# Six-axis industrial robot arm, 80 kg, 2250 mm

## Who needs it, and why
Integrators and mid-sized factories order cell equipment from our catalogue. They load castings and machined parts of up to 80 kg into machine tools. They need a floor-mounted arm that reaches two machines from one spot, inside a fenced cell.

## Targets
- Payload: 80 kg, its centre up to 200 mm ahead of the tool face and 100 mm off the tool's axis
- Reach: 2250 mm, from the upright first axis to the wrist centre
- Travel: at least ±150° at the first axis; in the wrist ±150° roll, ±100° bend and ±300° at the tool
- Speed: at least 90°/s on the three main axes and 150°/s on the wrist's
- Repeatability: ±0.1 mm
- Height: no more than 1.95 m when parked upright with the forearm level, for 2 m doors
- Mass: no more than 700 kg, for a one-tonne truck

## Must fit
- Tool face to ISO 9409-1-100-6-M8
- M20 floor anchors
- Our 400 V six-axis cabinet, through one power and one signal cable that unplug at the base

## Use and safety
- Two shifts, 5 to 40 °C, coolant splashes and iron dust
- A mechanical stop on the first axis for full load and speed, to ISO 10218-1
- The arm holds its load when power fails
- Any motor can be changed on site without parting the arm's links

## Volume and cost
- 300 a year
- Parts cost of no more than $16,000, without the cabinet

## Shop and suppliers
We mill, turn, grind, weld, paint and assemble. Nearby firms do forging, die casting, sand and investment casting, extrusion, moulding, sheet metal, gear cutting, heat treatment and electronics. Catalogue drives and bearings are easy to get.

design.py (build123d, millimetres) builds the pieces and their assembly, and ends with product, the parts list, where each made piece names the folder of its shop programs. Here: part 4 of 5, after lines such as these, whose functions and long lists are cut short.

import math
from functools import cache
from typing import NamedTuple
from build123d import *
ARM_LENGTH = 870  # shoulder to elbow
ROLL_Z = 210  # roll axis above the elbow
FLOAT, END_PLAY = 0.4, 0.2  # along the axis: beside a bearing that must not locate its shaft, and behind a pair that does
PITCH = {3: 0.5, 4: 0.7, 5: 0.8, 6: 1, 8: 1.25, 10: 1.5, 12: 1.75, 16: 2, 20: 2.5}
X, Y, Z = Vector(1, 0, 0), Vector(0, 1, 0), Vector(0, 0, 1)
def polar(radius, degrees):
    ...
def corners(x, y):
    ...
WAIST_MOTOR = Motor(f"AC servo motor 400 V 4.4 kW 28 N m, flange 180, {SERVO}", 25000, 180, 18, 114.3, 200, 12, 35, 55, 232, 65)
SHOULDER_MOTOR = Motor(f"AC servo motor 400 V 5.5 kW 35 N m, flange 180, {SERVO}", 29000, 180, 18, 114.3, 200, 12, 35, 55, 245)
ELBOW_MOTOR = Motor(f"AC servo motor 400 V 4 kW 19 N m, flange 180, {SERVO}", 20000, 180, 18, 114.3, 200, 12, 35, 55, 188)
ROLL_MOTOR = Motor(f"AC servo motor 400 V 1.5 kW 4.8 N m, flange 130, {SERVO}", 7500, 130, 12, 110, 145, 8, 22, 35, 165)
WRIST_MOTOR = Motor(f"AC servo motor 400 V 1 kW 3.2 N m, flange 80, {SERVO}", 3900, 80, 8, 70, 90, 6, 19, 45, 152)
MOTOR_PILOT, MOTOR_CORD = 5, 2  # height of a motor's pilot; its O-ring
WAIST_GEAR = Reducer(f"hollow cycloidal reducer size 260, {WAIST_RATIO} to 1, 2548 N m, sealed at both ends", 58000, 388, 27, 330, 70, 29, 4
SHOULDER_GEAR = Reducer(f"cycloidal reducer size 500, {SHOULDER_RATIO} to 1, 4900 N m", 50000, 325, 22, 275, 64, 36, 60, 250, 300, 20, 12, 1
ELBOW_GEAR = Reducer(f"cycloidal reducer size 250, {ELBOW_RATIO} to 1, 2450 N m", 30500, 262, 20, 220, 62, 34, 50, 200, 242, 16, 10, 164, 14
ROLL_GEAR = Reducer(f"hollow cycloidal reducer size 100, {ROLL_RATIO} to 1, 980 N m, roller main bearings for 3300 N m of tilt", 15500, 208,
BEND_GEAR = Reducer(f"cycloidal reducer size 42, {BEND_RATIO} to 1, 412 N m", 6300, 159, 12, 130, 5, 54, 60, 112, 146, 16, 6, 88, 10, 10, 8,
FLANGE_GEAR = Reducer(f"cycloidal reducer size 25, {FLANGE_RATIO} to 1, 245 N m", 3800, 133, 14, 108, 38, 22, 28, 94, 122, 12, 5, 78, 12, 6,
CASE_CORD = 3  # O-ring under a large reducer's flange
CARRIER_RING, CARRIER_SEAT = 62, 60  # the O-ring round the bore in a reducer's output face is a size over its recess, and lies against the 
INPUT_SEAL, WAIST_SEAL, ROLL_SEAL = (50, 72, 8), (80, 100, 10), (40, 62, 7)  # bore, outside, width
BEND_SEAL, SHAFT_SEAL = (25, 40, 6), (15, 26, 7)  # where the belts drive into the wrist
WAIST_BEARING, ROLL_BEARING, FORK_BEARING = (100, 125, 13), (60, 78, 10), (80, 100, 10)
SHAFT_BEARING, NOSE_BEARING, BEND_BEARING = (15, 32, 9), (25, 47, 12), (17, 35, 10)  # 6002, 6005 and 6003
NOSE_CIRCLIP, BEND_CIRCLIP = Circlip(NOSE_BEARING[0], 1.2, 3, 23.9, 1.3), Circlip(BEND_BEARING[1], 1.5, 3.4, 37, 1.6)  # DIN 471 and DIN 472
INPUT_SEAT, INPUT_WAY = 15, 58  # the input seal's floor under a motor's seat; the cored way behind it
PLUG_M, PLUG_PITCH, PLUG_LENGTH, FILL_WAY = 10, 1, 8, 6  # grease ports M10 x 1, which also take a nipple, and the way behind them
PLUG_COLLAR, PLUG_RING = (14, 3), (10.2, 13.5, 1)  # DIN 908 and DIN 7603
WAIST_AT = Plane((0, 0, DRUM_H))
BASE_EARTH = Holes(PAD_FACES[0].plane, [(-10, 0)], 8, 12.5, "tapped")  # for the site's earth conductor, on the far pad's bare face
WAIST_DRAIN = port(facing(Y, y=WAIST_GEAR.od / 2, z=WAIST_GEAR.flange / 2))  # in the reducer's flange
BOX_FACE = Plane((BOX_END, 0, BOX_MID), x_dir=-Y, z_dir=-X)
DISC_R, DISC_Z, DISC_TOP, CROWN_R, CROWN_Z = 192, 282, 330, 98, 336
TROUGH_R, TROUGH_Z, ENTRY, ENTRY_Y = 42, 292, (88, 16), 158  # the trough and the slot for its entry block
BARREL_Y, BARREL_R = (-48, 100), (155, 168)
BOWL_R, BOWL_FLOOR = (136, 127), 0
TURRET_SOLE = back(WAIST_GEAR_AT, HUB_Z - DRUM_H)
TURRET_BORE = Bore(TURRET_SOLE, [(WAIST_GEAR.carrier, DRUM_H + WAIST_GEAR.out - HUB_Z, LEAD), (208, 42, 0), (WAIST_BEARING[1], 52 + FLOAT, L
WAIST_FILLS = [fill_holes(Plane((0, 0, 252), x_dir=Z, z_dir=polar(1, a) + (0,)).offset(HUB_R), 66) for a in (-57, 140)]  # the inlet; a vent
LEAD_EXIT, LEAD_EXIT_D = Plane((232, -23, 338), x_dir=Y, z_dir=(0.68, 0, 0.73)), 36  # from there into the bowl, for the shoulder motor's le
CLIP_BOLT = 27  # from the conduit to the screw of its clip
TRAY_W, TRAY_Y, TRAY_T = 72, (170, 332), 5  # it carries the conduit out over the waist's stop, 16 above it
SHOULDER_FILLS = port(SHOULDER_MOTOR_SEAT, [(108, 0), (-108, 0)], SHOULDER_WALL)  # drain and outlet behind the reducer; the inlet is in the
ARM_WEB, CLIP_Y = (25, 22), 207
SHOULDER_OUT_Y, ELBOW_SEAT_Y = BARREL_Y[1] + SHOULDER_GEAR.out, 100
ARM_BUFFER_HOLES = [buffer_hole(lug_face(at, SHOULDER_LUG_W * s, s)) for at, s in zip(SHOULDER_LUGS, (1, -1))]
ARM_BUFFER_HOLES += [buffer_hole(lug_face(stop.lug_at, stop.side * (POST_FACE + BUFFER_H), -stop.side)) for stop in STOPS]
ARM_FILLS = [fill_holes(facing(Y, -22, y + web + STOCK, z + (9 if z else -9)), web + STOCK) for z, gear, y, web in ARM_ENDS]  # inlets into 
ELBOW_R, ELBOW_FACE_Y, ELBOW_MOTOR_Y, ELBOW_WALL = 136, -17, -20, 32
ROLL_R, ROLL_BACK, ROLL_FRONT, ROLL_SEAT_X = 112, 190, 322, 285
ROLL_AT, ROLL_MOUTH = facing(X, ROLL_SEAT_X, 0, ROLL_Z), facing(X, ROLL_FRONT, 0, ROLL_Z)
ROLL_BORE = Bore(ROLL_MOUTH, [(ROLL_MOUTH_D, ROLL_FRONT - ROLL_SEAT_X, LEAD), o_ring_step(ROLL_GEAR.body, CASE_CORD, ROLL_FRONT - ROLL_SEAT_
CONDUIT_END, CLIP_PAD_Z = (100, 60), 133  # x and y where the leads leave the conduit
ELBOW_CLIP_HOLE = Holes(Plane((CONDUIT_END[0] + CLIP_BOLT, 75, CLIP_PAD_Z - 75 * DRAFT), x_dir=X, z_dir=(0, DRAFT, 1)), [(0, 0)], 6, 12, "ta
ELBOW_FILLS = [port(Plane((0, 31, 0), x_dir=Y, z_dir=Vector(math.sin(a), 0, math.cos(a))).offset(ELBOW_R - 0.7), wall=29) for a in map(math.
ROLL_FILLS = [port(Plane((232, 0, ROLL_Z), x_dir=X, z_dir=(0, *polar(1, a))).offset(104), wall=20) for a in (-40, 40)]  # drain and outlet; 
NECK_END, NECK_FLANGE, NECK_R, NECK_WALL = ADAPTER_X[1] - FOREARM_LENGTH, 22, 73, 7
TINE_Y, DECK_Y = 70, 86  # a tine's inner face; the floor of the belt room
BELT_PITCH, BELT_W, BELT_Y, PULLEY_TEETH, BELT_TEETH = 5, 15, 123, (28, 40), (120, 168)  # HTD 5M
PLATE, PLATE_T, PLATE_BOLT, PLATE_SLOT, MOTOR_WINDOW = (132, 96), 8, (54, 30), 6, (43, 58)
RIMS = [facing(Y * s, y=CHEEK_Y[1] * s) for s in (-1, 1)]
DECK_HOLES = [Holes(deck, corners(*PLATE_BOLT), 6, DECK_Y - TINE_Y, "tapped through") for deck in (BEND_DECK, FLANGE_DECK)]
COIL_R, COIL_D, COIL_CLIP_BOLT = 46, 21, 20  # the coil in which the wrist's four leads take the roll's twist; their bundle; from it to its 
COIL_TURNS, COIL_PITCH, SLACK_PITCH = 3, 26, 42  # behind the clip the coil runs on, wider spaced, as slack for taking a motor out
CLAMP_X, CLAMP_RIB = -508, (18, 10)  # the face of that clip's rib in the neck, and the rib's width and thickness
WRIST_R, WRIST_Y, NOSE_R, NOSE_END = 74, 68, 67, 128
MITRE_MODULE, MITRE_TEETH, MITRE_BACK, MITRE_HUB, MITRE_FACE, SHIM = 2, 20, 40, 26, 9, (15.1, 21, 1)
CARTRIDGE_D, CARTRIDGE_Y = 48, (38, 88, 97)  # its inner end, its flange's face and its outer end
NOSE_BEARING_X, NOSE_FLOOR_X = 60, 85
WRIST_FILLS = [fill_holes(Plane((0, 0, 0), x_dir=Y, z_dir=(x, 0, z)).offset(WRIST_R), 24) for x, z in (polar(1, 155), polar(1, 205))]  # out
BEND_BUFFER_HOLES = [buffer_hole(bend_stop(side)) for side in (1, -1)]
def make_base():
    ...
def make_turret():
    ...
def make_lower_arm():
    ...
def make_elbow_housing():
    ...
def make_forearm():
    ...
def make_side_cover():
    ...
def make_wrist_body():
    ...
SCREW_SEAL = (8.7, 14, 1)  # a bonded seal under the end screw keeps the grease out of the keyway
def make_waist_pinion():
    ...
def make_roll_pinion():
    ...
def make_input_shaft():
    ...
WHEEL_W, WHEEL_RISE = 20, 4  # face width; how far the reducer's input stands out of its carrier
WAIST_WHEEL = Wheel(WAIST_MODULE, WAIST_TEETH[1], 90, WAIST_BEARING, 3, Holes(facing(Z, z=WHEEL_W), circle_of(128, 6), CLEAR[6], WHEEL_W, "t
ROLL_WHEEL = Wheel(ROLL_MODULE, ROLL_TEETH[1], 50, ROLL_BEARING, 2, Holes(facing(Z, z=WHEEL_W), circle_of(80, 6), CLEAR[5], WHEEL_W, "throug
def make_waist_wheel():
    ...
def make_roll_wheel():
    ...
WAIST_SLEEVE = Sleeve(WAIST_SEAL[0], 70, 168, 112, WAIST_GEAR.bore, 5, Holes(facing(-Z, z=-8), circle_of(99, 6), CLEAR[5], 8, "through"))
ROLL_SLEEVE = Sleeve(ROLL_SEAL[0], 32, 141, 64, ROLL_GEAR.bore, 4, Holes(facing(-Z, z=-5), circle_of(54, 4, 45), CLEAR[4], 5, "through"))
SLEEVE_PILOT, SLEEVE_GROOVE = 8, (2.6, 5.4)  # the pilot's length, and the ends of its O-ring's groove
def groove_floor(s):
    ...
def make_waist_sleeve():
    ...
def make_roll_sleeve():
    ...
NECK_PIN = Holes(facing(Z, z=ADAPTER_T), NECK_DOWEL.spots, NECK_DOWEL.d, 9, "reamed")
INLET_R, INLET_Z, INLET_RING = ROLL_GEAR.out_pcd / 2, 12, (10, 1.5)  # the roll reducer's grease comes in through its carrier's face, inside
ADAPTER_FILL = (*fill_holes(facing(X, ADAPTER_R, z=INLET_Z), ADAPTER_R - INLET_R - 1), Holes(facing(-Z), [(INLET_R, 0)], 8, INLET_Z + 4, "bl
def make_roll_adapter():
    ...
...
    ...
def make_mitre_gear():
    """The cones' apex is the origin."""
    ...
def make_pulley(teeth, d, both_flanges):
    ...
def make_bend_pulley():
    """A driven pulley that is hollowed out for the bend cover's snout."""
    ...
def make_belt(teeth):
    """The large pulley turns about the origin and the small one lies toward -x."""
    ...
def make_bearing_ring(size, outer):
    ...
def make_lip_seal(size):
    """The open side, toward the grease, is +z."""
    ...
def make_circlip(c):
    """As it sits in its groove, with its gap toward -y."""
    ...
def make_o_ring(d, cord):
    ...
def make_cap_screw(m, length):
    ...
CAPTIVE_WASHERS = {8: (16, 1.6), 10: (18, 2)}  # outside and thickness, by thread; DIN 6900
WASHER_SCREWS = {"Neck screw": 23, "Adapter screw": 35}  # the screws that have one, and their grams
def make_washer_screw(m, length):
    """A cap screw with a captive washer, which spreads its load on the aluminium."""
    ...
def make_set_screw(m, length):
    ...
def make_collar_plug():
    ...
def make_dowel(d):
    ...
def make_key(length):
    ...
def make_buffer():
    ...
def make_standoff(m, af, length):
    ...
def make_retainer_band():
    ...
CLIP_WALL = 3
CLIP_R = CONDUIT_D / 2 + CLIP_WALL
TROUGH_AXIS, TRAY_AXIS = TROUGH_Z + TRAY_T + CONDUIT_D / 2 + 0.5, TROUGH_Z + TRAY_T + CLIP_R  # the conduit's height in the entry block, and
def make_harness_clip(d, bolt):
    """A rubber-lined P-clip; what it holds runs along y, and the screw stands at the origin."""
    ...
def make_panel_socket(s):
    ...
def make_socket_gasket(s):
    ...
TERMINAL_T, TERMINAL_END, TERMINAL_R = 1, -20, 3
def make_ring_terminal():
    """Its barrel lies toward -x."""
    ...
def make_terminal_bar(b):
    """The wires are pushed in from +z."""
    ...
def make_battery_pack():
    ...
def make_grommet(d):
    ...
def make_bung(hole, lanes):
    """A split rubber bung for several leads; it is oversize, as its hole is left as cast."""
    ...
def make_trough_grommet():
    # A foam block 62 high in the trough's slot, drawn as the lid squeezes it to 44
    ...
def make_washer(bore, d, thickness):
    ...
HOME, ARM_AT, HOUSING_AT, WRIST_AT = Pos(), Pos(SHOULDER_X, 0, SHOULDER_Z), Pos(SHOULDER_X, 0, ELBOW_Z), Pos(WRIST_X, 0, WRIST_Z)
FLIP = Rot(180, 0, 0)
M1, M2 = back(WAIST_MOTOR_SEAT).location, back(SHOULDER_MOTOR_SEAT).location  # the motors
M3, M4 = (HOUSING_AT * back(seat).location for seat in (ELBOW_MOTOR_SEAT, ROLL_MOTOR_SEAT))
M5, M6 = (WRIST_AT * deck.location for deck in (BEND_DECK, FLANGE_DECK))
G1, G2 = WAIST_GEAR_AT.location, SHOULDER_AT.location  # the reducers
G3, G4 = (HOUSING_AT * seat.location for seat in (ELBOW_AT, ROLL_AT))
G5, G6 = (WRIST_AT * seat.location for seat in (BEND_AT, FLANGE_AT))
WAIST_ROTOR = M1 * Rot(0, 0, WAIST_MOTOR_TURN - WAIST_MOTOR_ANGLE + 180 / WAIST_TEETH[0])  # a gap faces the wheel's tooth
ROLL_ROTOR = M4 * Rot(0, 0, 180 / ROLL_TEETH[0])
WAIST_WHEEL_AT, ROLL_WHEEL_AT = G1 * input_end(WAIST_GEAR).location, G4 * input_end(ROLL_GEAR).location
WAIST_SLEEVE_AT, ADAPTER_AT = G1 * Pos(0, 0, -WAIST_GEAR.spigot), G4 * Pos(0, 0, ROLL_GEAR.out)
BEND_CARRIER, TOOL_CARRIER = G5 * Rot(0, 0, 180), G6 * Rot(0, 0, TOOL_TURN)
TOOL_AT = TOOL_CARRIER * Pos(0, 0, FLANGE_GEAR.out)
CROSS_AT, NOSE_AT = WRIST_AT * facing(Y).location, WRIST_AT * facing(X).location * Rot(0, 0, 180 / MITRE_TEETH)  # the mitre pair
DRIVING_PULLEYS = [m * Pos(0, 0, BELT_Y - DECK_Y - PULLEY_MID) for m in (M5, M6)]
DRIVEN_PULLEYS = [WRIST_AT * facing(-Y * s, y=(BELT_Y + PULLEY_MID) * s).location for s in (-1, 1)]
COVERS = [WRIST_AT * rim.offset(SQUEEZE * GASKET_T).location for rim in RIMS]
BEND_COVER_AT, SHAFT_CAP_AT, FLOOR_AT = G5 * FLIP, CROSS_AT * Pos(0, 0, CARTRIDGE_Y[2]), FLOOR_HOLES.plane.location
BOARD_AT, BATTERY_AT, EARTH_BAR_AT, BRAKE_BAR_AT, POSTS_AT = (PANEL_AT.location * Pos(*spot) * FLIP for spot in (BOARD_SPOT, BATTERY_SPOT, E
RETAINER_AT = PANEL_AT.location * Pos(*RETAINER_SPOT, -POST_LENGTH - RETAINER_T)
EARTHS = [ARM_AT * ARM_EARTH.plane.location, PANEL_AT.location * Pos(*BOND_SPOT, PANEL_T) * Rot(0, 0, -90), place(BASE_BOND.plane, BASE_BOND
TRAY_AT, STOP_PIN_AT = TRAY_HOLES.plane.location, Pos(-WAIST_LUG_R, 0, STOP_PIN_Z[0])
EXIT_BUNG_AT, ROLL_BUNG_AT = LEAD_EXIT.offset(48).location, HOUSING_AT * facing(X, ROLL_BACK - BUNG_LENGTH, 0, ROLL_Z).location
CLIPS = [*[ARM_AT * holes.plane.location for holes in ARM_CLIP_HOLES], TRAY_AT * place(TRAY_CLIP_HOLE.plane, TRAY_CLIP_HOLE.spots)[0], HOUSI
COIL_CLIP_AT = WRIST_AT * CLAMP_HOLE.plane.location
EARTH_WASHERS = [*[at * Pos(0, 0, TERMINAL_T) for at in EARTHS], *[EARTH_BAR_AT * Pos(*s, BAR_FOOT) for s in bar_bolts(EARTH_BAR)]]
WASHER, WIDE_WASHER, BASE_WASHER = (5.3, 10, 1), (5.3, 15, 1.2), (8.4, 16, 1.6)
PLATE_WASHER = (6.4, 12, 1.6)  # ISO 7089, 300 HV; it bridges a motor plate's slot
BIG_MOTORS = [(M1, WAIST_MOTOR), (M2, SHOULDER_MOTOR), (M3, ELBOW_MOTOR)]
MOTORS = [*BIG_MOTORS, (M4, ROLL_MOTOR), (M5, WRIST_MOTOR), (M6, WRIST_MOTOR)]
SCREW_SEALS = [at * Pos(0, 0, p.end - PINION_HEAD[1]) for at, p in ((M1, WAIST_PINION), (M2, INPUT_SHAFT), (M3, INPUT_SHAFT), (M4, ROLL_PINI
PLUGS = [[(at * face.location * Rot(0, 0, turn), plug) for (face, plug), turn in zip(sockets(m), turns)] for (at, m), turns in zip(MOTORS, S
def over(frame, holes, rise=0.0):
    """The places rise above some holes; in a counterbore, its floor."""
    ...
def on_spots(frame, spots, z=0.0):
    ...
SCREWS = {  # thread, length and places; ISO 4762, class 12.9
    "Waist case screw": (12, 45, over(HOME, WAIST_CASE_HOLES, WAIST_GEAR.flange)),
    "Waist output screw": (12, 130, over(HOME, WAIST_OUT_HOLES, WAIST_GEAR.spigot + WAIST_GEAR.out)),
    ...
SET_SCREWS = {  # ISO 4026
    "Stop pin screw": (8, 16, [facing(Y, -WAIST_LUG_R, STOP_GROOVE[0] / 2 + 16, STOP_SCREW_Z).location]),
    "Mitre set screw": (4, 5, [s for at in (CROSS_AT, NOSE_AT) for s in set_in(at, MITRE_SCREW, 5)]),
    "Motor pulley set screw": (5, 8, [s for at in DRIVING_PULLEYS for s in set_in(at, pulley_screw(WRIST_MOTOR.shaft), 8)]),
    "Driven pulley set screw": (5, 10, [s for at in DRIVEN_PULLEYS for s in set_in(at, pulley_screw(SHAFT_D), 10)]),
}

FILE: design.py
FILLS = [*[(HOME, holes) for holes in (WAIST_FILLS[0][0], WAIST_FILLS[1][0], SHOULDER_FILLS)], *[(HOUSING_AT, holes) for holes in (*ELBOW_FILLS, *ROLL_FILLS)], *[(WRIST_AT, plug) for plug, _ in WRIST_FILLS],
         (WAIST_AT.location, WAIST_DRAIN), *[(ARM_AT, plug) for plug, _ in ARM_FILLS], (ADAPTER_AT, ADAPTER_FILL[0]), (TOOL_AT, TOOL_FILL[0])]
GREASE_PLUGS = [s for frame, holes in FILLS for s in over(frame, holes, -0.5)]
PLUG_RINGS, COLLAR_PLUGS = over(BEND_COVER_AT, BEND_FILLS), over(BEND_COVER_AT, BEND_FILLS, PLUG_RING[2])
KEY_PLACES = [at * Plane.YZ.location * Pos(0, z, SHAFT_D / 2 - KEY_SUNK) for at, keys in ((CROSS_AT, SHAFT_KEYS), (NOSE_AT, SHAFT_KEYS[:1]), (G5, [BEND_KEY_Z])) for z in keys]
BUFFERS = [frame * holes.plane.location for frame, group in ((ARM_AT, ARM_BUFFER_HOLES), (WRIST_AT, BEND_BUFFER_HOLES)) for holes in group]


def screws(name):
    m, length, places = {**SCREWS, **SET_SCREWS}[name]
    screw = (make_washer_screw if name in WASHER_SCREWS else make_cap_screw if name in SCREWS else make_set_screw)(m, length)
    return [at * screw for at in places]


def dowel_at(carrier, g):
    return carrier * Pos(-g.out_pcd / 2, 0, g.out - g.dowel)


def squeezed(cord):
    """From a joint face to the middle of the O-ring in its recess."""
    return Pos(0, 0, 0.375 * cord)


def sleeve_ring_at(at):
    return at * Pos(0, 0, sum(SLEEVE_GROOVE) / 2)


def hub_bearing_at(at, w):
    return at * Pos(0, 0, WHEEL_W + w.shoulder)


# ================================================================== cables
def run(body, radius, points, frame=HOME):
    """Stations (body, place, way) along straight runs from corner to corner, with round bends."""
    points = [(frame * Pos(*p)).position if isinstance(p, tuple) else p for p in points]
    ways = [(b - a).normalized() for a, b in zip(points, points[1:])]
    stops = [(points[0], ways[0])]
    for corner, before, after in zip(points[1:], ways, ways[1:]):
        half = math.radians(before.get_angle(after)) / 2
        stops.append((corner - before * radius * math.tan(half), before))
        if half > 0.4:
            stops.append((corner + (after - before).normalized() * radius * (1 / math.cos(half) - 1), (before + after).normalized()))
        stops.append((corner + after * radius * math.tan(half), after))
    return [(body, p, way) for p, way in stops + [(points[-1], ways[-1])]]


def bends(body, d, points, frame=HOME):
    """The run of one lead, with bends of over three diameters' radius."""
    return run(body, 3.1 * d, points, frame)


def strand(stations, offset):
    """One lead of a bundle, which keeps its place among the others through every bend."""
    body, p, way = stations[0]
    lead = [(body, p + offset, way)]
    for (_, last, before), (body, p, way) in zip(stations, stations[1:]):
        chord = (p - last).normalized()
        for a, b in ((before, chord), (chord, way)):
            offset = offset - (a + b) * (offset.dot(b) / (1 + a.dot(b)))
        lead.append((body, p + offset, way))
    return lead


def cable(d, finish, stations):
    return {"d": d, "finish": finish, "through": [[body, [round(v, 1) for v in p], [round(v, 3) for v in way]] for body, p, way in stations]}


def into(motor, which, length):
    """The last corner and the end of the lead to a motor's power (0) or encoder (1) plug."""
    at, plug = PLUGS[motor - 1][which]
    return [(at * spout(plug).offset(z).location).position for z in (length, 0)]


CORE_LANE, BOARD_OUTLET = -102, (29, 33)  # on the connector plate: where the cores pass the power socket, and the first pins of the board's plug
SOCKET_BACK, CLIP_AXIS, LOOP_Y, SLEEVE_TOP = SOCKET_Z - SOCKET_DEPTH, CLIP_Y + CLIP_R, 340, 268  # the last is where the leads start to turn with the turret
# From the waist sleeve the bundle hangs in a loose curl round the base's floor: a metre of it takes the waist's twist, and lets the connector plate be drawn out.
CURL = run("base", 65, [(0, 0, 118), (0, 0, 50), (132, 0, 50), (132, 132, 56), (-58, 132, 56), (-190, 0, 76), (-285, 0, 88)])
TROUGH = run("turret", 42, [(*ARM_LANE, SLEEVE_TOP), (*ARM_LANE, TROUGH_AXIS), (0, ENTRY_Y - 18, TROUGH_AXIS)])
LOOP_TOP, TRAY_LOOP_TOP = LOOP_Y + 110, LOOP_Y + 180
CONDUIT = ([("turret", Vector(0, y, TROUGH_AXIS), Y) for y in (ENTRY_Y - 18, TRAY_Y[0] + 30)]
           + bends("turret", CONDUIT_D, [(0, TRAY_Y[1] - 20, TRAY_AXIS), (0, TRAY_LOOP_TOP, TRAY_AXIS), (110, TRAY_LOOP_TOP, 365)])
           + bends("arm", CONDUIT_D, [(0, LOOP_Y, -95), (0, CLIP_AXIS, -95), (0, CLIP_AXIS, ARM_LENGTH + 95), (0, LOOP_Y, ARM_LENGTH + 95)], ARM_AT)
           + bends("elbow", CONDUIT_D, [(75, LOOP_TOP, 160), (205, LOOP_TOP, 325), *[(CONDUIT_END[0], y, ELBOW_CLIP_HOLE.plane.origin.Z + CLIP_R) for y in (150, CONDUIT_END[1])]], HOUSING_AT))


def from_panel(lead):
    """From the back of its socket through its notch in the retainer, round the curl and up to the waist sleeve."""
    x, y = notch_spot(lead)
    start = [(x + math.copysign(10, x), y, POST_LENGTH + RETAINER_T + SOCKET_BACK), (x, y, RETAINER_T), (x, y, 0)]
    return [("base", (RETAINER_AT * Pos(*p)).position, X) for p in start] + [(body, p, -way) for body, p, way in reversed(strand(CURL, Vector(*lead.lane)))]


def in_turret(motor, which, z, *way):
    lead = LEADS[motor - 1][which]
    return from_panel(lead) + bends("turret", lead.d, [(*lead.lane, SLEEVE_TOP), (*lead.lane, z), *way])


def through_lid(which, length):
    """A lead of the waist motor, which steps aside to its grommet."""
    lane = LID_LANES[which]
    return in_turret(1, which, SLEEVE_TOP + 12, (*lane, CROWN_Z - 14), (*lane, into(1, which, 0)[0].Z), *into(1, which, length))


def through_exit(which, end):
    """The straight run of a shoulder motor's lead through its bung."""
    return [LEAD_EXIT.from_local_coords((*EXIT_LANES[which][0], z)) for z in (-12, end)]


def at_elbow(motor, which, y, *way):
    """Through the trough and the conduit, straight on as far as y, and from there its own way."""
    lead = LEADS[motor - 1][which]
    *inside, (_, end, _) = strand(TROUGH[:-1] + CONDUIT, Vector(*lead.lane) - Vector(*ARM_LANE))
    return from_panel(lead) + inside + bends("elbow", lead.d, [end, Vector(end.X, y, end.Z), *way], HOUSING_AT)

def on_coil(angle):
    """The station of the wrist leads' bundle at an angle of its coil; the clip holds it at 0."""
    pitch = COIL_PITCH if angle <= 0 else SLACK_PITCH
    at = Vector(CLAMP_X - COIL_D / 2 - CLIP_WALL + pitch * angle / 360, *polar(COIL_R, angle))
    return "forearm", WRIST_AT.position + at, Vector(pitch / math.tau * bool(angle), *polar(COIL_R, angle + 90)).normalized()


def coil(last):
    """From the roll sleeve's mouth to the coil, and round it. From the roll bung to the clip 1.17 m of lead take the roll's 180 degrees."""
    first = -360 * COIL_TURNS
    _, start, way = on_coil(first)
    lead_in = run("forearm", 35, [(NECK_END - 24, 0, 0), (NECK_END + 9, 0, 0), start - way * 58, start], WRIST_AT)
    return lead_in[:-2] + [on_coil(angle) for angle in range(first, last + 1, 45)]


def to_wrist(motor, which, last, straight):
    """Through the roll sleeve, round the coil as far as the angle last, and along the bay, straight at the end, to its plug."""
    k = 2 * (motor - 5) + which
    (y, z), d = ROLL_LANES[k]
    start = at_elbow(motor, which, y, (155 - z / 2, y, ROLL_Z + z), (ROLL_BACK + 12, y, ROLL_Z + z))
    *wound, (_, end, way) = strand(coil(last), Vector(0, *COIL_LANES[k]))
    corner = end + way * 3.2 * d
    return start + wound + bends("forearm", d, [end, corner, corner + X * 38, *into(motor, which, straight)], WRIST_AT)


def wire(*points, d=2, finish="black rubber"):
    return cable(d, finish, bends("base", d, points, PANEL_AT.location))


def to_bar(bar, way, *points):
    """A core that ends in a way of the earth bar or the brake terminal; its last points lie at one depth behind the plate."""
    (x, y), depth = around([bar.spot], bar_ways(bar))[way], points[-1][2]
    return wire(*points, (x, y, depth), (x, y, BAR_DEPTH - BAR_H - 1), **({"d": 3, "finish": "green rubber"} if bar is EARTH_BAR else {}))


def split_off(lead, k, aside=0):
    """A lead's sheath ends at the retainer. From there a core of the k-th motor runs with the rest to its own depth behind the plate, where it turns off."""
    (x, y), depth = around([RETAINER_SPOT], [notch_spot(lead)])[0], 26 + 3.5 * k
    return (x, y + aside, -POST_LENGTH), (x + math.copysign(10 * (1 - depth / POST_LENGTH), x - RETAINER_SPOT[0]), y + aside, -depth)


def split_cores(k):
    """The k-th motor's earth core and brake return, which go round the power socket's side, and its encoder's battery pair."""
    power, signal = LEADS[k]
    cores = []
    for bar in BARS:
        start, (x, y, z) = split_off(power, k, math.copysign(2, bar.spot[1]))
        cores.append(to_bar(bar, k + 2, start, (x, y, z), (CORE_LANE, y, z), (CORE_LANE, bar.spot[1], z)))
    start, (x, y, z) = split_off(signal, k)
    pin = (BOARD_OUTLET[0], BOARD_OUTLET[1] + 2 * k)
    return [*cores, wire(start, (x, y, z), (BOARD_OUTLET[0] - 28, y, z), (*pin, z), (*pin, -BOARD_RISE - 10))]


def into_terminal(at):
    return [(at * Pos(x, 0, TERMINAL_R + 0.2)).position for x in (TERMINAL_END - 18, TERMINAL_END + 4)]


def earth_wire(body, at, *points):
    """A 4 mm2 wire that ends in a ring terminal, from whose place its points count."""
    return cable(4, "green rubber", bends(body, 4, [*points, *into_terminal(at)], at))


HARNESS = [  # in the order of LEADS
    through_lid(0, 71),
    through_lid(1, 25),
    in_turret(2, 0, 321, (100, 8, 310), (165, -5, 313), *through_exit(0, 91), into(2, 0, 0)[1]),
    in_turret(2, 1, 312, (100, -8, 310), (165, -20, 313), *through_exit(1, 76), *into(2, 1, 30)),
    at_elbow(3, 0, -20, (-20, -20, 152), (-108, -80, 70), (-108, -80, -60), *into(3, 0, 38)),
    at_elbow(3, 1, -5, (-44, -7, 148), (-112, -58, 112), (-108, -58, -68), *into(3, 1, 100)),
    at_elbow(4, 0, -10, (-24, -8, 178), *into(4, 0, 30)),
    at_elbow(4, 1, 36, (85, 36, 212), *into(4, 1, 34)),
    *[to_wrist(motor, which, last, straight) for motor, last, straight in ((5, 405, 130), (6, 585, 10)) for which in (0, 1)],
]


# ================================================================== words for the product
def copies(*names):
    """Every copy of these screws, and the only one of other pieces."""
    tables = {**SCREWS, **SET_SCREWS}
    return [f"{name}-{k + 1}" for name in names for k in range(len(tables[name][2]) if name in tables else 1)]


def some(name, first, last=None):
    return [f"{name}-{k}" for k in range(first, (last or first) + 1)]


def thread(male, d, pitch, plane, depth, spot=(0, 0)):
    ends = [[round(v, 2) for v in plane.from_local_coords((*spot, z))] for z in (0, -depth)]
    return {"male": male, "d": d, "pitch": pitch, "from": ends[0], "to": ends[1]}


def tapped(*patterns):
    return [thread(False, h.d, h.pitch, h.plane, h.depth + 2 * (h.kind != "tapped"), s) for h in patterns if h.kind.startswith("tapped") for s in h.spots]


def made(name, material, finish):
    return {name: {"folder": name.lower().replace(" ", "_"), "material": material, "finish": finish}}


def bought(name, grams, material="steel", finish=None, threads=None):
    return {"bought": name, "grams": round(grams, 1), "material": material, "finish": finish or material, **({"threads": threads} if threads else {})}


STATOR_PARTS = {"motor": 0.39, "stator": 0.28, "motor bearings": 0.01, "brake": 0.11, "encoder": 0.01}  # shares of a motor's mass; the rotor has the rest
CASE_PARTS, CARRIER_PARTS = {"reducer case": 0.247, "main bearings": 0.06, "main seal": 0.003}, {"carrier": 0.37, "discs": 0.32}  # shares of a reducer's mass without its input


def motor_pieces(axis, m):
    looks = {"motor": ("aluminium", MOTOR_PAINT, [thread(False, p.thread, p.pitch, face, PLUG_DEPTH + 2) for face, p in sockets(m)]), "stator": ("copper",), "encoder": ("plastic", "black plastic")}
    pieces = {f"{axis} {part}": bought(m.name, share * m.grams, *looks.get(part, ())) for part, share in STATOR_PARTS.items()}
    return {**pieces, f"{axis} rotor": bought(m.name, (1 - sum(STATOR_PARTS.values())) * m.grams, threads=m is not WRIST_MOTOR and tapped(rotor_thread(m)))}


def reducer_pieces(axis, g, input_grams, wheel=None, **shares):
    looks = {"reducer case": ("steel", WHITE, g is WAIST_GEAR and tapped(WAIST_DRAIN)), "main seal": ("rubber FKM", "black rubber"), "carrier": ("steel", None, tapped(*carrier_holes(g)))}
    pieces = {f"{axis} {part}": bought(g.name, share * (g.grams - input_grams), *looks.get(part, ())) for part, share in {**CASE_PARTS, **CARRIER_PARTS, **shares}.items()}
    return {**pieces, f"{axis} input": bought(g.name, input_grams, threads=wheel and tapped(input_holes(g, wheel)))}


def bearing_pieces(name, sold_as, grams=None):
    return {f"{name} {ring} ring": bought(sold_as, grams / 2) if grams else {"bought": sold_as} for ring in ("inner", "outer")}


def washer_screw(name, finish):
    m, length, _ = SCREWS[name]
    return {name: bought(f"socket head cap screw M{m} x {length}, class 12.9, with a captive hardened washer, DIN 6900", WASHER_SCREWS[name], finish=finish,
                         threads=[thread(True, m, PITCH[m], Plane.XY, length - CAPTIVE_WASHERS[m][1])])}


def parts(axis, *tables, k=1):
    return [f"{axis} {part}-{k}" for table in tables for part in table]


def motor(axis, k=1):
    return parts(axis, STATOR_PARTS, ["rotor"], k=k)


def reducer(axis):
    return parts(axis, CASE_PARTS, CARRIER_PARTS, ["input"])


def rings(name, k=1):
    return parts(name, ["inner ring", "outer ring"], k=k)


def put(names, way=None, travel=0):
    names = [names] if isinstance(names, str) else names
    return {"put": names, **({"from": [round(v, 4) for v in way], "travel": travel} if way else {})}


def out_of(at):
    """The z axis of a place."""
    return Plane(at).z_dir


def drive_in(name, first=1, last=None, further=6):
    """The step that puts in a group of screws."""
    _, length, places = {**SCREWS, **SET_SCREWS}[name]
    return put(some(name, first, last or len(places)), out_of(places[first - 1]), length + further)


def aside(name, steps, way, travel):
    """A group that is built on the bench and then put in."""
    return [{"group": name, "steps": steps}, put(f"@{name}", way, travel)]


def plug_in(k):
    """The steps that put a motor's two plugs in."""
    order = [(j, which) for j, pair in enumerate(PLUGS) for which in (0, 1)]
    steps = []
    for which, (at, plug) in enumerate(PLUGS[k - 1]):
        count = sum(PLUGS[j][w][1] == plug for j, w in order if (j, w) <= (k - 1, which))
        steps.append(put(f"{plug.name}-{count}", out_of(at), PLUG_DEPTH + 3))
    return steps


def fit_motor(k, axis, gear, screw, ring, bolts):
    """Seal and O-ring, then the motor with its gear, its screws and its plugs."""
    way = out_of(MOTORS[k - 1][0])
    return [put(f"Input seal-{k}", -way, 30), put(ring, -way, 20), *aside(f"{axis} motor", [put(motor(axis)), put(gear, way, 70), put(f"Screw seal-{k}", way, 20), screw], -way, 130), bolts, *plug_in(k)]


def fit_wrist_motor(k):
    way = out_of((M5, M6)[k - 1])
    steps = [put(motor("Wrist", k)), put(f"Motor plate-{k}", way, 50), drive_in("Wrist motor screw", 4 * k - 3, 4 * k), put(f"Motor pulley-{k}", way, 40), drive_in("Motor pulley set screw", k, k), *plug_in(4 + k)]
    # The endless belt is hooked round the motor's pulley, slid onto the driven one from its open side with the motor plate pushed in, and then tensioned; it is listed as wound
    return [*aside(f"wrist motor {k}", steps, way, 200), put(some("Motor plate washer", 4 * k - 3, 4 * k), way, 30), drive_in("Motor plate screw", 4 * k - 3, 4 * k),
            put(("Bend pulley-1", "Driven pulley-1")[k - 1], way, 40), drive_in("Driven pulley set screw", k, k),
            {"put": [("Bend belt-1", "Flange belt-1")[k - 1]], "in_place": "wound"}, put(f"Cover gasket-{k}", way, 50), put(f"Side cover-{k}", way, 50), drive_in("Cover screw", 8 * k - 7, 8 * k)]


def each_in(name, places, first, last, travel=20):
    return [put(f"{name}-{k}", out_of(places[k - 1]), travel) for k in range(first, last + 1)]


def earth(k, travel=10):
    way = out_of(EARTHS[k - 1])
    return [put(f"Earth terminal-{k}", way, travel), put(f"Earth washer-{k}", way, travel), drive_in("Earth screw", k, k)]


def hinge(name, on, moves, at, limits=None):
    return {"name": name, "type": "hinge", "on": on, "moves": moves, "at": [round(v, 3) for v in at.position], "axis": [round(v, 6) for v in out_of(at)], **({"range": limits} if limits else {})}


WHITE, MOTOR_PAINT = "#e4e4e4 paint", "#3c3c3e paint"
IRON, ALLOY, SHEET, GEAR_STEEL, PIN_STEEL = "ductile iron", "aluminium A356", "mild steel S235", "case-hardening steel 16MnCr5", "structural steel S355"

if __name__ == "__main__":
    input_seal, input_shaft, mitre, key, shim = make_lip_seal(INPUT_SEAL), make_input_shaft(), make_mitre_gear(), make_key(KEY_LENGTH), make_washer(*SHIM)
    cover, gasket, plate, buffer, clip = make_side_cover(), make_cover_gasket(), make_motor_plate(), make_buffer(), make_harness_clip(CONDUIT_D, CLIP_BOLT)
    wrist_motor, wrist_rotor = make_motor_housing(WRIST_MOTOR), make_motor_rotor(WRIST_MOTOR)
    motor_pulley = make_pulley(PULLEY_TEETH[0], WRIST_MOTOR.shaft, True)
    every_plug = [pair for two in PLUGS for pair in two]
    assembly = Compound(children=[
        make_base(),  # Base-1
        make_turret(),  # Turret-1
        ARM_AT * make_lower_arm(),  # Lower arm-1
        HOUSING_AT * make_elbow_housing(),  # Elbow housing-1
        ADAPTER_AT * make_roll_adapter(),  # Roll adapter-1
        WRIST_AT * make_forearm(),  # Forearm-1
        WRIST_AT * make_wrist_body(),  # Wrist body-1
        TOOL_AT * make_tool_flange(),  # Tool flange-1
        *[at * cover for at in COVERS],  # Side cover
        *[WRIST_AT * rim.location * gasket for rim in RIMS],  # Cover gasket
        STOP_PIN_AT * make_stop_pin(),  # Stop pin-1

        M1 * make_motor_housing(WAIST_MOTOR),  # Waist motor-1
        M1 * make_motor_part(WAIST_MOTOR, "stator"),  # Waist stator-1
        M1 * make_motor_part(WAIST_MOTOR, "bearings"),  # Waist motor bearings-1
        M1 * make_motor_part(WAIST_MOTOR, "brake"),  # Waist brake-1
        M1 * make_motor_part(WAIST_MOTOR, "encoder"),  # Waist encoder-1
        WAIST_ROTOR * make_motor_rotor(WAIST_MOTOR),  # Waist rotor-1
        WAIST_ROTOR * make_waist_pinion(),  # Waist pinion-1
        WAIST_WHEEL_AT * make_waist_wheel(),  # Waist wheel-1
        hub_bearing_at(WAIST_WHEEL_AT, WAIST_WHEEL) * make_bearing_ring(WAIST_BEARING, False),  # Waist bearing inner ring-1
        hub_bearing_at(WAIST_WHEEL_AT, WAIST_WHEEL) * make_bearing_ring(WAIST_BEARING, True),  # Waist bearing outer ring-1
        WAIST_AT.location * make_reducer_case(WAIST_GEAR),  # Waist reducer case-1
        G1 * make_reducer_bearings(WAIST_GEAR),  # Waist main bearings-1
        G1 * make_reducer_seal(WAIST_GEAR),  # Waist main seal-1
        G1 * make_reducer_discs(WAIST_GEAR),  # Waist discs-1
        G1 * make_reducer_carrier(WAIST_GEAR),  # Waist carrier-1
        G1 * make_hollow_input(WAIST_GEAR, WAIST_WHEEL),  # Waist input-1
        WAIST_SLEEVE_AT * make_waist_sleeve(),  # Waist sleeve-1
        sleeve_ring_at(WAIST_SLEEVE_AT) * make_o_ring(groove_floor(WAIST_SLEEVE), MOTOR_CORD),  # Waist sleeve O-ring-1
        TURRET_SOLE.offset(-TURRET_BORE.steps[-1][1]).location * make_lip_seal(WAIST_SEAL),  # Waist seal-1
        G1 * FLIP * squeezed(CASE_CORD) * make_o_ring(WAIST_GEAR.body, CASE_CORD),  # Waist O-ring-1

        M2 * make_motor_housing(SHOULDER_MOTOR),  # Shoulder motor-1
        M2 * make_motor_part(SHOULDER_MOTOR, "stator"),  # Shoulder stator-1
        M2 * make_motor_part(SHOULDER_MOTOR, "bearings"),  # Shoulder motor bearings-1
        M2 * make_motor_part(SHOULDER_MOTOR, "brake"),  # Shoulder brake-1
        M2 * make_motor_part(SHOULDER_MOTOR, "encoder"),  # Shoulder encoder-1
        M2 * make_motor_rotor(SHOULDER_MOTOR),  # Shoulder rotor-1
        G2 * make_reducer_case(SHOULDER_GEAR),  # Shoulder reducer case-1
        G2 * make_reducer_bearings(SHOULDER_GEAR),  # Shoulder main bearings-1
        G2 * make_reducer_seal(SHOULDER_GEAR),  # Shoulder main seal-1
        G2 * make_reducer_discs(SHOULDER_GEAR),  # Shoulder discs-1
        G2 * make_reducer_carrier(SHOULDER_GEAR),  # Shoulder carrier-1
        M2 * make_splined_input(SHOULDER_GEAR, BARREL_Y[1] - BOWL_FLOOR),  # Shoulder input-1
        G2 * FLIP * squeezed(CASE_CORD) * make_o_ring(SHOULDER_GEAR.body, CASE_CORD),  # Shoulder O-ring-1

        M3 * make_motor_housing(ELBOW_MOTOR),  # Elbow motor-1
        M3 * make_motor_part(ELBOW_MOTOR, "stator"),  # Elbow stator-1
        M3 * make_motor_part(ELBOW_MOTOR, "bearings"),  # Elbow motor bearings-1
        M3 * make_motor_part(ELBOW_MOTOR, "brake"),  # Elbow brake-1
        M3 * make_motor_part(ELBOW_MOTOR, "encoder"),  # Elbow encoder-1
        M3 * make_motor_rotor(ELBOW_MOTOR),  # Elbow rotor-1
        G3 * make_reducer_case(ELBOW_GEAR),  # Elbow reducer case-1
        G3 * make_reducer_bearings(ELBOW_GEAR),  # Elbow main bearings-1
        G3 * make_reducer_seal(ELBOW_GEAR),  # Elbow main seal-1
        G3 * make_reducer_discs(ELBOW_GEAR),  # Elbow discs-1
        G3 * make_reducer_carrier(ELBOW_GEAR),  # Elbow carrier-1
        M3 * make_splined_input(ELBOW_GEAR, ELBOW_SEAT_Y - ELBOW_MOTOR_Y),  # Elbow input-1
        G3 * FLIP * squeezed(CASE_CORD) * make_o_ring(ELBOW_GEAR.body, CASE_CORD),  # Elbow O-ring-1
        *[at * input_shaft for at in (M2, M3)],  # Input shaft

        M4 * make_motor_housing(ROLL_MOTOR),  # Roll motor-1
        M4 * make_motor_part(ROLL_MOTOR, "stator"),  # Roll stator-1
        M4 * make_motor_part(ROLL_MOTOR, "bearings"),  # Roll motor bearings-1
        M4 * make_motor_part(ROLL_MOTOR, "brake"),  # Roll brake-1
        M4 * make_motor_part(ROLL_MOTOR, "encoder"),  # Roll encoder-1
        ROLL_ROTOR * make_motor_rotor(ROLL_MOTOR),  # Roll rotor-1
        ROLL_ROTOR * make_roll_pinion(),  # Roll pinion-1
        ROLL_WHEEL_AT * make_roll_wheel(),  # Roll wheel-1
        hub_bearing_at(ROLL_WHEEL_AT, ROLL_WHEEL) * make_bearing_ring(ROLL_BEARING, False),  # Roll bearing inner ring-1
        hub_bearing_at(ROLL_WHEEL_AT, ROLL_WHEEL) * make_bearing_ring(ROLL_BEARING, True),  # Roll bearing outer ring-1
        G4 * make_reducer_case(ROLL_GEAR),  # Roll reducer case-1
        G4 * make_reducer_bearings(ROLL_GEAR),  # Roll main bearings-1
        G4 * make_reducer_seal(ROLL_GEAR),  # Roll main seal-1
        G4 * make_reducer_discs(ROLL_GEAR),  # Roll discs-1
        G4 * make_reducer_carrier(ROLL_GEAR),  # Roll carrier-1
        G4 * make_hollow_input(ROLL_GEAR, ROLL_WHEEL),  # Roll input-1
        ADAPTER_AT * FLIP * make_roll_sleeve(),  # Roll sleeve-1
        sleeve_ring_at(ADAPTER_AT * FLIP) * make_o_ring(groove_floor(ROLL_SLEEVE), MOTOR_CORD),  # Roll sleeve O-ring-1
        HOUSING_AT * ROLL_MOUTH.offset(-ROLL_BORE.steps[-1][1]).location * make_lip_seal(ROLL_SEAL),  # Roll seal-1
        G4 * FLIP * squeezed(CASE_CORD) * make_o_ring(ROLL_GEAR.body, CASE_CORD),  # Roll O-ring-1
        M4 * squeezed(MOTOR_CORD) * make_o_ring(ROLL_MOTOR.pilot, MOTOR_CORD),  # Roll motor O-ring-1
        *[at * squeezed(MOTOR_CORD) * make_o_ring(m.pilot, MOTOR_CORD) for at, m in BIG_MOTORS],  # Main motor O-ring
        *[at * Pos(0, 0, INPUT_SEAT - INPUT_SEAL[2]) * input_seal for at in (M1, M2, M3, M4)],  # Input seal
        *[at * make_washer(*SCREW_SEAL) for at in SCREW_SEALS],  # Screw seal
        ADAPTER_AT * Pos(INLET_R, 0) * FLIP * squeezed(INLET_RING[1]) * make_o_ring(*INLET_RING),  # Inlet O-ring-1

        *[at * wrist_motor for at in (M5, M6)],  # Wrist motor
        *[at * make_motor_part(WRIST_MOTOR, "stator") for at in (M5, M6)],  # Wrist stator
        *[at * make_motor_part(WRIST_MOTOR, "bearings") for at in (M5, M6)],  # Wrist motor bearings
        *[at * make_motor_part(WRIST_MOTOR, "brake") for at in (M5, M6)],  # Wrist brake
        *[at * make_motor_part(WRIST_MOTOR, "encoder") for at in (M5, M6)],  # Wrist encoder
        *[at * wrist_rotor for at in (M5, M6)],  # Wrist rotor
        *[at * plate for at in (M5, M6)],  # Motor plate
        *[at * make_washer(*PLATE_WASHER) for holes in DECK_HOLES for at in over(WRIST_AT, holes, PLATE_T)],  # Motor plate washer
        *[at * motor_pulley for at in DRIVING_PULLEYS],  # Motor pulley
        DRIVEN_PULLEYS[0] * make_bend_pulley(),  # Bend pulley-1
        DRIVEN_PULLEYS[1] * make_pulley(PULLEY_TEETH[1], SHAFT_D, False),  # Driven pulley-1
        CROSS_AT * Pos(0, 0, -BELT_Y) * make_belt(BELT_TEETH[0]),  # Bend belt-1
        CROSS_AT * Pos(0, 0, BELT_Y) * make_belt(BELT_TEETH[1]),  # Flange belt-1
        G5 * make_reducer_case(BEND_GEAR),  # Bend reducer case-1
        G5 * make_reducer_bearings(BEND_GEAR),  # Bend main bearings-1
        G5 * make_reducer_seal(BEND_GEAR),  # Bend main seal-1
        BEND_CARRIER * make_reducer_discs(BEND_GEAR),  # Bend discs-1
        BEND_CARRIER * make_reducer_carrier(BEND_GEAR),  # Bend carrier-1
        G5 * make_bend_input(),  # Bend input-1
        BEND_COVER_AT * make_bend_cover(),  # Bend cover-1
        BEND_COVER_AT * Pos(0, 0, BEND_COVER_T - SEAL_LIP) * FLIP * make_lip_seal(BEND_SEAL),  # Bend seal-1
        BEND_COVER_AT * squeezed(MOTOR_CORD) * make_o_ring(BEND_GEAR.body, MOTOR_CORD),  # Bend O-ring-1
        BEND_COVER_AT * Pos(0, 0, BEND_SEAT_Z[0]) * make_bearing_ring(BEND_BEARING, False),  # Bend bearing inner ring-1
        BEND_COVER_AT * Pos(0, 0, BEND_SEAT_Z[0]) * make_bearing_ring(BEND_BEARING, True),  # Bend bearing outer ring-1
        BEND_COVER_AT * Pos(0, 0, BEND_GROOVE_Z[0]) * make_circlip(BEND_CIRCLIP),  # Bend circlip-1
        CROSS_AT * make_bevel_cartridge(),  # Bevel cartridge-1
        CROSS_AT * make_bevel_shaft(),  # Bevel shaft-1
        *[at * key for at in KEY_PLACES[:3]],  # Key
        KEY_PLACES[3] * make_key(BEND_KEY_LENGTH),  # Bend key-1
        *[CROSS_AT * Pos(0, 0, z) * make_bearing_ring(SHAFT_BEARING, False) for z in SHAFT_SEATS],  # Shaft bearing inner ring
        *[CROSS_AT * Pos(0, 0, z) * make_bearing_ring(SHAFT_BEARING, True) for z in SHAFT_SEATS],  # Shaft bearing outer ring
        SHAFT_CAP_AT * make_shaft_cap(),  # Shaft cap-1
        SHAFT_CAP_AT * Pos(0, 0, CAP_T - SEAL_LIP) * FLIP * make_lip_seal(SHAFT_SEAL),  # Shaft seal-1
        SHAFT_CAP_AT * FLIP * squeezed(CAP_CORD) * make_o_ring(SHAFT_BEARING[1], CAP_CORD),  # Shaft cap O-ring-1
        CROSS_AT * Pos(0, 0, DECK_Y - FLOAT - FORK_BEARING[2]) * make_bearing_ring(FORK_BEARING, False),  # Fork bearing inner ring-1
        CROSS_AT * Pos(0, 0, DECK_Y - FLOAT - FORK_BEARING[2]) * make_bearing_ring(FORK_BEARING, True),  # Fork bearing outer ring-1
        CROSS_AT * Pos(0, 0, WRIST_Y) * make_fork_spacer(),  # Fork spacer-1
        CROSS_AT * Pos(0, 0, DECK_Y) * make_fork_cap(),  # Fork cap-1
        *[at * mitre for at in (CROSS_AT, NOSE_AT)],  # Mitre gear
        *[at * Pos(0, 0, MITRE_BACK) * shim for at in (CROSS_AT, NOSE_AT)],  # Mitre shim
        NOSE_AT * Pos(0, 0, NOSE_BEARING_X) * make_bearing_ring(NOSE_BEARING, False),  # Nose bearing inner ring-1
        NOSE_AT * Pos(0, 0, NOSE_BEARING_X) * make_bearing_ring(NOSE_BEARING, True),  # Nose bearing outer ring-1
        NOSE_AT * Pos(0, 0, NOSE_BEARING_X - NOSE_CIRCLIP.slot) * make_circlip(NOSE_CIRCLIP),  # Nose circlip-1
        NOSE_AT * make_nose_cap(),  # Nose cap-1
        G6 * make_reducer_case(FLANGE_GEAR),  # Flange reducer case-1
        G6 * make_reducer_bearings(FLANGE_GEAR),  # Flange main bearings-1
        G6 * make_reducer_seal(FLANGE_GEAR),  # Flange main seal-1
        TOOL_CARRIER * make_reducer_discs(FLANGE_GEAR),  # Flange discs-1
        TOOL_CARRIER * make_reducer_carrier(FLANGE_GEAR),  # Flange carrier-1
        NOSE_AT * make_flange_input(),  # Flange input-1
        G6 * FLIP * squeezed(MOTOR_CORD) * make_o_ring(FLANGE_GEAR.body, MOTOR_CORD),  # Flange O-ring-1

        CROSS_AT * Pos(0, 0, WRIST_Y) * FLIP * squeezed(MOTOR_CORD) * make_o_ring(CARTRIDGE_D, MOTOR_CORD),  # Cartridge O-ring-1
        *[at * Pos(0, 0, g.out) * squeezed(MOTOR_CORD) * make_o_ring(CARRIER_RING, MOTOR_CORD) for at, g in ((G2, SHOULDER_GEAR), (G3, ELBOW_GEAR), (G5, BEND_GEAR), (G6, FLANGE_GEAR))],  # Carrier O-ring

        *[dowel_at(at, g) * make_dowel(g.dowel) for at, g in ((G1, WAIST_GEAR), (G2, SHOULDER_GEAR))],  # Main dowel
        dowel_at(G3, ELBOW_GEAR) * make_dowel(ELBOW_GEAR.dowel),  # Elbow dowel-1
        *[at * make_dowel(ROLL_GEAR.dowel) for at in (dowel_at(G4, ROLL_GEAR), dowel_at(BEND_CARRIER, BEND_GEAR), *over(ADAPTER_AT, NECK_PIN, -NECK_PIN.depth))],  # Forearm dowel
        dowel_at(TOOL_CARRIER, FLANGE_GEAR) * make_dowel(FLANGE_GEAR.dowel),  # Flange dowel-1
        *[at * buffer for at in BUFFERS],  # Stop buffer
        *[at * make_set_screw(PLUG_M, PLUG_LENGTH) for at in GREASE_PLUGS],  # Grease plug
        *[at * make_collar_plug() for at in COLLAR_PLUGS],  # Collar plug
        *[at * make_washer(*PLUG_RING) for at in PLUG_RINGS],  # Plug ring

        FLOOR_AT * make_floor_plate(),  # Floor plate-1
        *[at * make_standoff(5, 8, POST_LENGTH) for at in on_spots(POSTS_AT, RETAINER_POSTS)],  # Retainer post
        RETAINER_AT * make_cable_retainer(),  # Cable retainer-1
        RETAINER_AT * make_retainer_band(),  # Retainer band-1
        *[at * make_washer(*WIDE_WASHER) for at in on_spots(POSTS_AT, RETAINER_POSTS, POST_LENGTH + RETAINER_T)],  # Retainer washer
        BOX_FACE.location * make_connector_gasket(),  # Connector gasket-1
        PANEL_AT.location * make_connector_plate(),  # Connector plate-1
        PANEL_AT.location * Pos(*POWER_SOCKET.spot, PANEL_T) * make_socket_gasket(POWER_SOCKET),  # Socket gasket-1
        PANEL_AT.location * Pos(*SIGNAL_SOCKET.spot, PANEL_T) * make_socket_gasket(SIGNAL_SOCKET),  # Signal socket gasket-1
        PANEL_AT.location * Pos(*POWER_SOCKET.spot, SOCKET_Z) * make_panel_socket(POWER_SOCKET),  # Panel socket-1
        PANEL_AT.location * Pos(*SIGNAL_SOCKET.spot, SOCKET_Z) * make_panel_socket(SIGNAL_SOCKET),  # Signal socket-1
        *[at * make_standoff(3, 5.5, BOARD_RISE) for at in on_spots(BOARD_AT, corners(*BOARD_BOLT))],  # Board post
        BOARD_AT * Pos(0, 0, BOARD_RISE) * make_battery_board(),  # Battery board-1
        BATTERY_AT * make_battery_pack(),  # Battery pack-1
        *[at * make_ring_terminal() for at in EARTHS],  # Earth terminal
        EARTH_BAR_AT * make_terminal_bar(EARTH_BAR),  # Earth bar-1
        BRAKE_BAR_AT * make_terminal_bar(BRAKE_BAR),  # Brake terminal-1
        *[at * make_washer(*WASHER) for at in EARTH_WASHERS],  # Earth washer
        over(HOME, BASE_EARTH)[0] * make_washer(*BASE_WASHER),  # Base earth washer-1
        Pos(0, ENTRY_Y, TROUGH_Z) * make_trough_grommet(),  # Trough grommet-1
        Pos(0, 0, CROWN_Z) * make_trough_lid(),  # Trough lid-1
        Pos(*LID_LANES[0], CROWN_Z) * make_grommet(POWER_D),  # Power grommet-1
        Pos(*LID_LANES[1], CROWN_Z) * make_grommet(SIGNAL_D),  # Encoder grommet-1
        EXIT_BUNG_AT * make_bung(LEAD_EXIT_D, EXIT_LANES),  # Shoulder bung-1
        ROLL_BUNG_AT * make_bung(ROLL_BORE.hole, ROLL_LANES),  # Roll bung-1
        TRAY_AT * make_harness_tray(),  # Harness tray-1
        *[at * clip for at in CLIPS],  # Harness clip
        COIL_CLIP_AT * make_harness_clip(COIL_D, COIL_CLIP_BOLT),  # Coil clip-1
        *[at * make_plug(p) for at, p in every_plug if p == POWER_PLUG],  # Power plug
        *[at * make_plug(p) for at, p in every_plug if p == SIGNAL_PLUG],  # Encoder plug
        *[at * make_plug(p) for at, p in every_plug if p == STRAIGHT_PLUG],  # Straight plug
        *[at * make_plug(p) for at, p in every_plug if p == ROLL_PLUG],  # Roll power plug
        *[at * make_plug(p) for at, p in every_plug if p == SMALL_PLUG],  # Straight encoder plug

        *screws("Waist case screw"),  # Waist case screw
        *screws("Waist output screw"),  # Waist output screw
        *screws("Waist wheel screw"),  # Waist wheel screw
        *screws("Waist sleeve screw"),  # Waist sleeve screw
        *screws("Waist pinion screw"),  # Waist pinion screw
        *screws("Main motor screw"),  # Main motor screw
        *screws("Input shaft screw"),  # Input shaft screw
        *screws("Shoulder case screw"),  # Shoulder case screw
        *screws("Shoulder output screw"),  # Shoulder output screw
        *screws("Elbow case screw"),  # Elbow case screw
        *screws("Elbow output screw"),  # Elbow output screw
        *screws("Roll case screw"),  # Roll case screw
        *screws("Roll motor screw"),  # Roll motor screw
        *screws("Roll pinion screw"),  # Roll pinion screw
        *screws("Roll wheel screw"),  # Roll wheel screw
        *screws("Roll sleeve screw"),  # Roll sleeve screw
        *screws("Adapter screw"),  # Adapter screw
        *screws("Neck screw"),  # Neck screw
        *screws("Bend case screw"),  # Bend case screw
        *screws("Bend output screw"),  # Bend output screw
        *screws("Flange case screw"),  # Flange case screw
        *screws("Tool flange screw"),  # Tool flange screw
        *screws("Cartridge screw"),  # Cartridge screw
        *screws("Fork cap screw"),  # Fork cap screw
        *screws("Shaft cap screw"),  # Shaft cap screw
        *screws("Motor plate screw"),  # Motor plate screw
        *screws("Wrist motor screw"),  # Wrist motor screw
        *screws("Cover screw"),  # Cover screw
        *screws("Floor plate screw"),  # Floor plate screw
        *screws("Retainer screw"),  # Retainer screw
        *screws("Connector plate screw"),  # Connector plate screw
        *screws("Socket screw"),  # Socket screw
        *screws("Board screw"),  # Board screw
        *screws("Battery screw"),  # Battery screw
        *screws("Earth screw"),  # Earth screw
        *screws("Earth bar screw"),  # Earth bar screw
        *screws("Brake terminal screw"),  # Brake terminal screw
        *screws("Base earth screw"),  # Base earth screw
        *screws("Lid screw"),  # Lid screw
        *screws("Clip screw"),  # Clip screw
        *screws("Tray screw"),  # Tray screw
        *screws("Tray clip screw"),  # Tray clip screw
        *screws("Stop pin screw"),  # Stop pin screw
        *screws("Mitre set screw"),  # Mitre set screw
        *screws("Motor pulley set screw"),  # Motor pulley set screw
        *screws("Driven pulley set screw"),  # Driven pulley set screw
    ])

    product = {
        "name": "Six-axis industrial robot arm, 80 kg, 2250 mm",
        "yearly": 300,
        "pieces": {
            **made("Base", IRON, WHITE), **made("Turret", IRON, WHITE), **made("Lower arm", IRON, WHITE),
            # The foundry heat-treats the A356 castings to T6 before they are milled
            **made("Elbow housing", ALLOY, WHITE), **made("Forearm", ALLOY, WHITE), **made("Side cover", ALLOY, WHITE), **made("Wrist body", ALLOY, WHITE),
            **made("Roll adapter", "aluminium 6061-T6", WHITE), **made("Connector plate", "aluminium 6061-T6", "aluminium"), **made("Tool flange", "alloy steel 42CrMo4", "blackened steel"),
            **{k: v for name in ("Bend cover", "Shaft cap", "Nose cap") for k, v in made(name, "aluminium 6061-T6", "aluminium").items()},
            **{k: v for name in ("Waist pinion", "Roll pinion", "Input shaft", "Waist wheel", "Roll wheel") for k, v in made(name, GEAR_STEEL, "steel").items()},
            **{k: v for name in ("Waist sleeve", "Roll sleeve", "Bevel cartridge", "Bevel shaft") for k, v in made(name, "steel C45", "steel").items()},
            **{k: v for name in ("Floor plate", "Motor plate", "Fork cap") for k, v in made(name, SHEET, "zinc steel").items()},
            **made("Stop pin", PIN_STEEL, WHITE), **made("Harness tray", SHEET, WHITE), **made("Fork spacer", "steel C45", "blackened steel"),
            **made("Trough lid", SHEET, WHITE), **made("Cable retainer", "acetal (POM)", "white plastic"), **made("Battery board", "FR4", "green plastic"),
            **made("Cover gasket", "rubber NBR", "light grey rubber"), **made("Connector gasket", "rubber NBR", "black rubber"),
            **motor_pieces("Waist", WAIST_MOTOR), **motor_pieces("Shoulder", SHOULDER_MOTOR), **motor_pieces("Elbow", ELBOW_MOTOR),
            **motor_pieces("Roll", ROLL_MOTOR), **motor_pieces("Wrist", WRIST_MOTOR),
            **reducer_pieces("Waist", WAIST_GEAR, 2900, WAIST_WHEEL), **reducer_pieces("Shoulder", SHOULDER_GEAR, 1100), **reducer_pieces("Elbow", ELBOW_GEAR, 1200),
            **reducer_pieces("Roll", ROLL_GEAR, 1400, ROLL_WHEEL), **reducer_pieces("Bend", BEND_GEAR, 270, carrier=0.5, discs=0.19), **reducer_pieces("Flange", FLANGE_GEAR, 480),
            **bearing_pieces("Waist bearing", "sealed deep-groove ball bearing 61820-2RS, 100 x 125 x 13", 310),
            **bearing_pieces("Roll bearing", "deep-groove ball bearing 61812, 60 x 78 x 10", 110),
            **bearing_pieces("Fork bearing", "sealed deep-groove ball bearing 61816-2RS, 80 x 100 x 10", 150),
            **bearing_pieces("Shaft bearing", "sealed deep-groove ball bearing 6002-2RS, 15 x 32 x 9", 30), **bearing_pieces("Nose bearing", "BEARING 6005"),
            **bearing_pieces("Bend bearing", "sealed deep-groove ball bearing 6003-2RS, 17 x 35 x 10", 39),
            **{name: {**bought(f"{kind} {c.d} x {c.thickness}, groove {c.groove} x {c.slot}", grams, "spring steel", "blackened steel"), "flexible": True}
               for name, kind, c, grams in (("Nose circlip", "shaft circlip DIN 471", NOSE_CIRCLIP, 1.8), ("Bend circlip", "bore circlip DIN 472", BEND_CIRCLIP, 3.3))},
            # A bonded seal's rubber lip is drawn as one with its steel ring
            "Screw seal": bought("bonded seal M8, %g x %g x %g, nitrile" % SCREW_SEAL, 0.5, finish="zinc steel"),
            **{name: bought("radial shaft seal %d x %d x %d, FKM" % size, grams, "rubber FKM", "brown rubber") for name, size, grams in (
                ("Input seal", INPUT_SEAL, 30), ("Waist seal", WAIST_SEAL, 45), ("Roll seal", ROLL_SEAL, 22), ("Bend seal", BEND_SEAL, 8), ("Shaft seal", SHAFT_SEAL, 4))},
            **{f"{axis} O-ring": {"bought": f"ORING {d:g}x{cord}"} for axis, d, cord in (
                ("Waist", WAIST_GEAR.body, CASE_CORD), ("Shoulder", SHOULDER_GEAR.body, CASE_CORD), ("Elbow", ELBOW_GEAR.body, CASE_CORD), ("Roll", ROLL_GEAR.body, CASE_CORD),
                ("Bend", BEND_GEAR.body, MOTOR_CORD), ("Shaft cap", SHAFT_BEARING[1], CAP_CORD), ("Flange", FLANGE_GEAR.body, MOTOR_CORD), ("Main motor", WAIST_MOTOR.pilot, MOTOR_CORD), ("Roll motor", ROLL_MOTOR.pilot, MOTOR_CORD),
                ("Carrier", CARRIER_RING, MOTOR_CORD), ("Cartridge", CARTRIDGE_D, MOTOR_CORD), ("Inlet", *INLET_RING), ("Waist sleeve", groove_floor(WAIST_SLEEVE), MOTOR_CORD), ("Roll sleeve", groove_floor(ROLL_SLEEVE), MOTOR_CORD))},
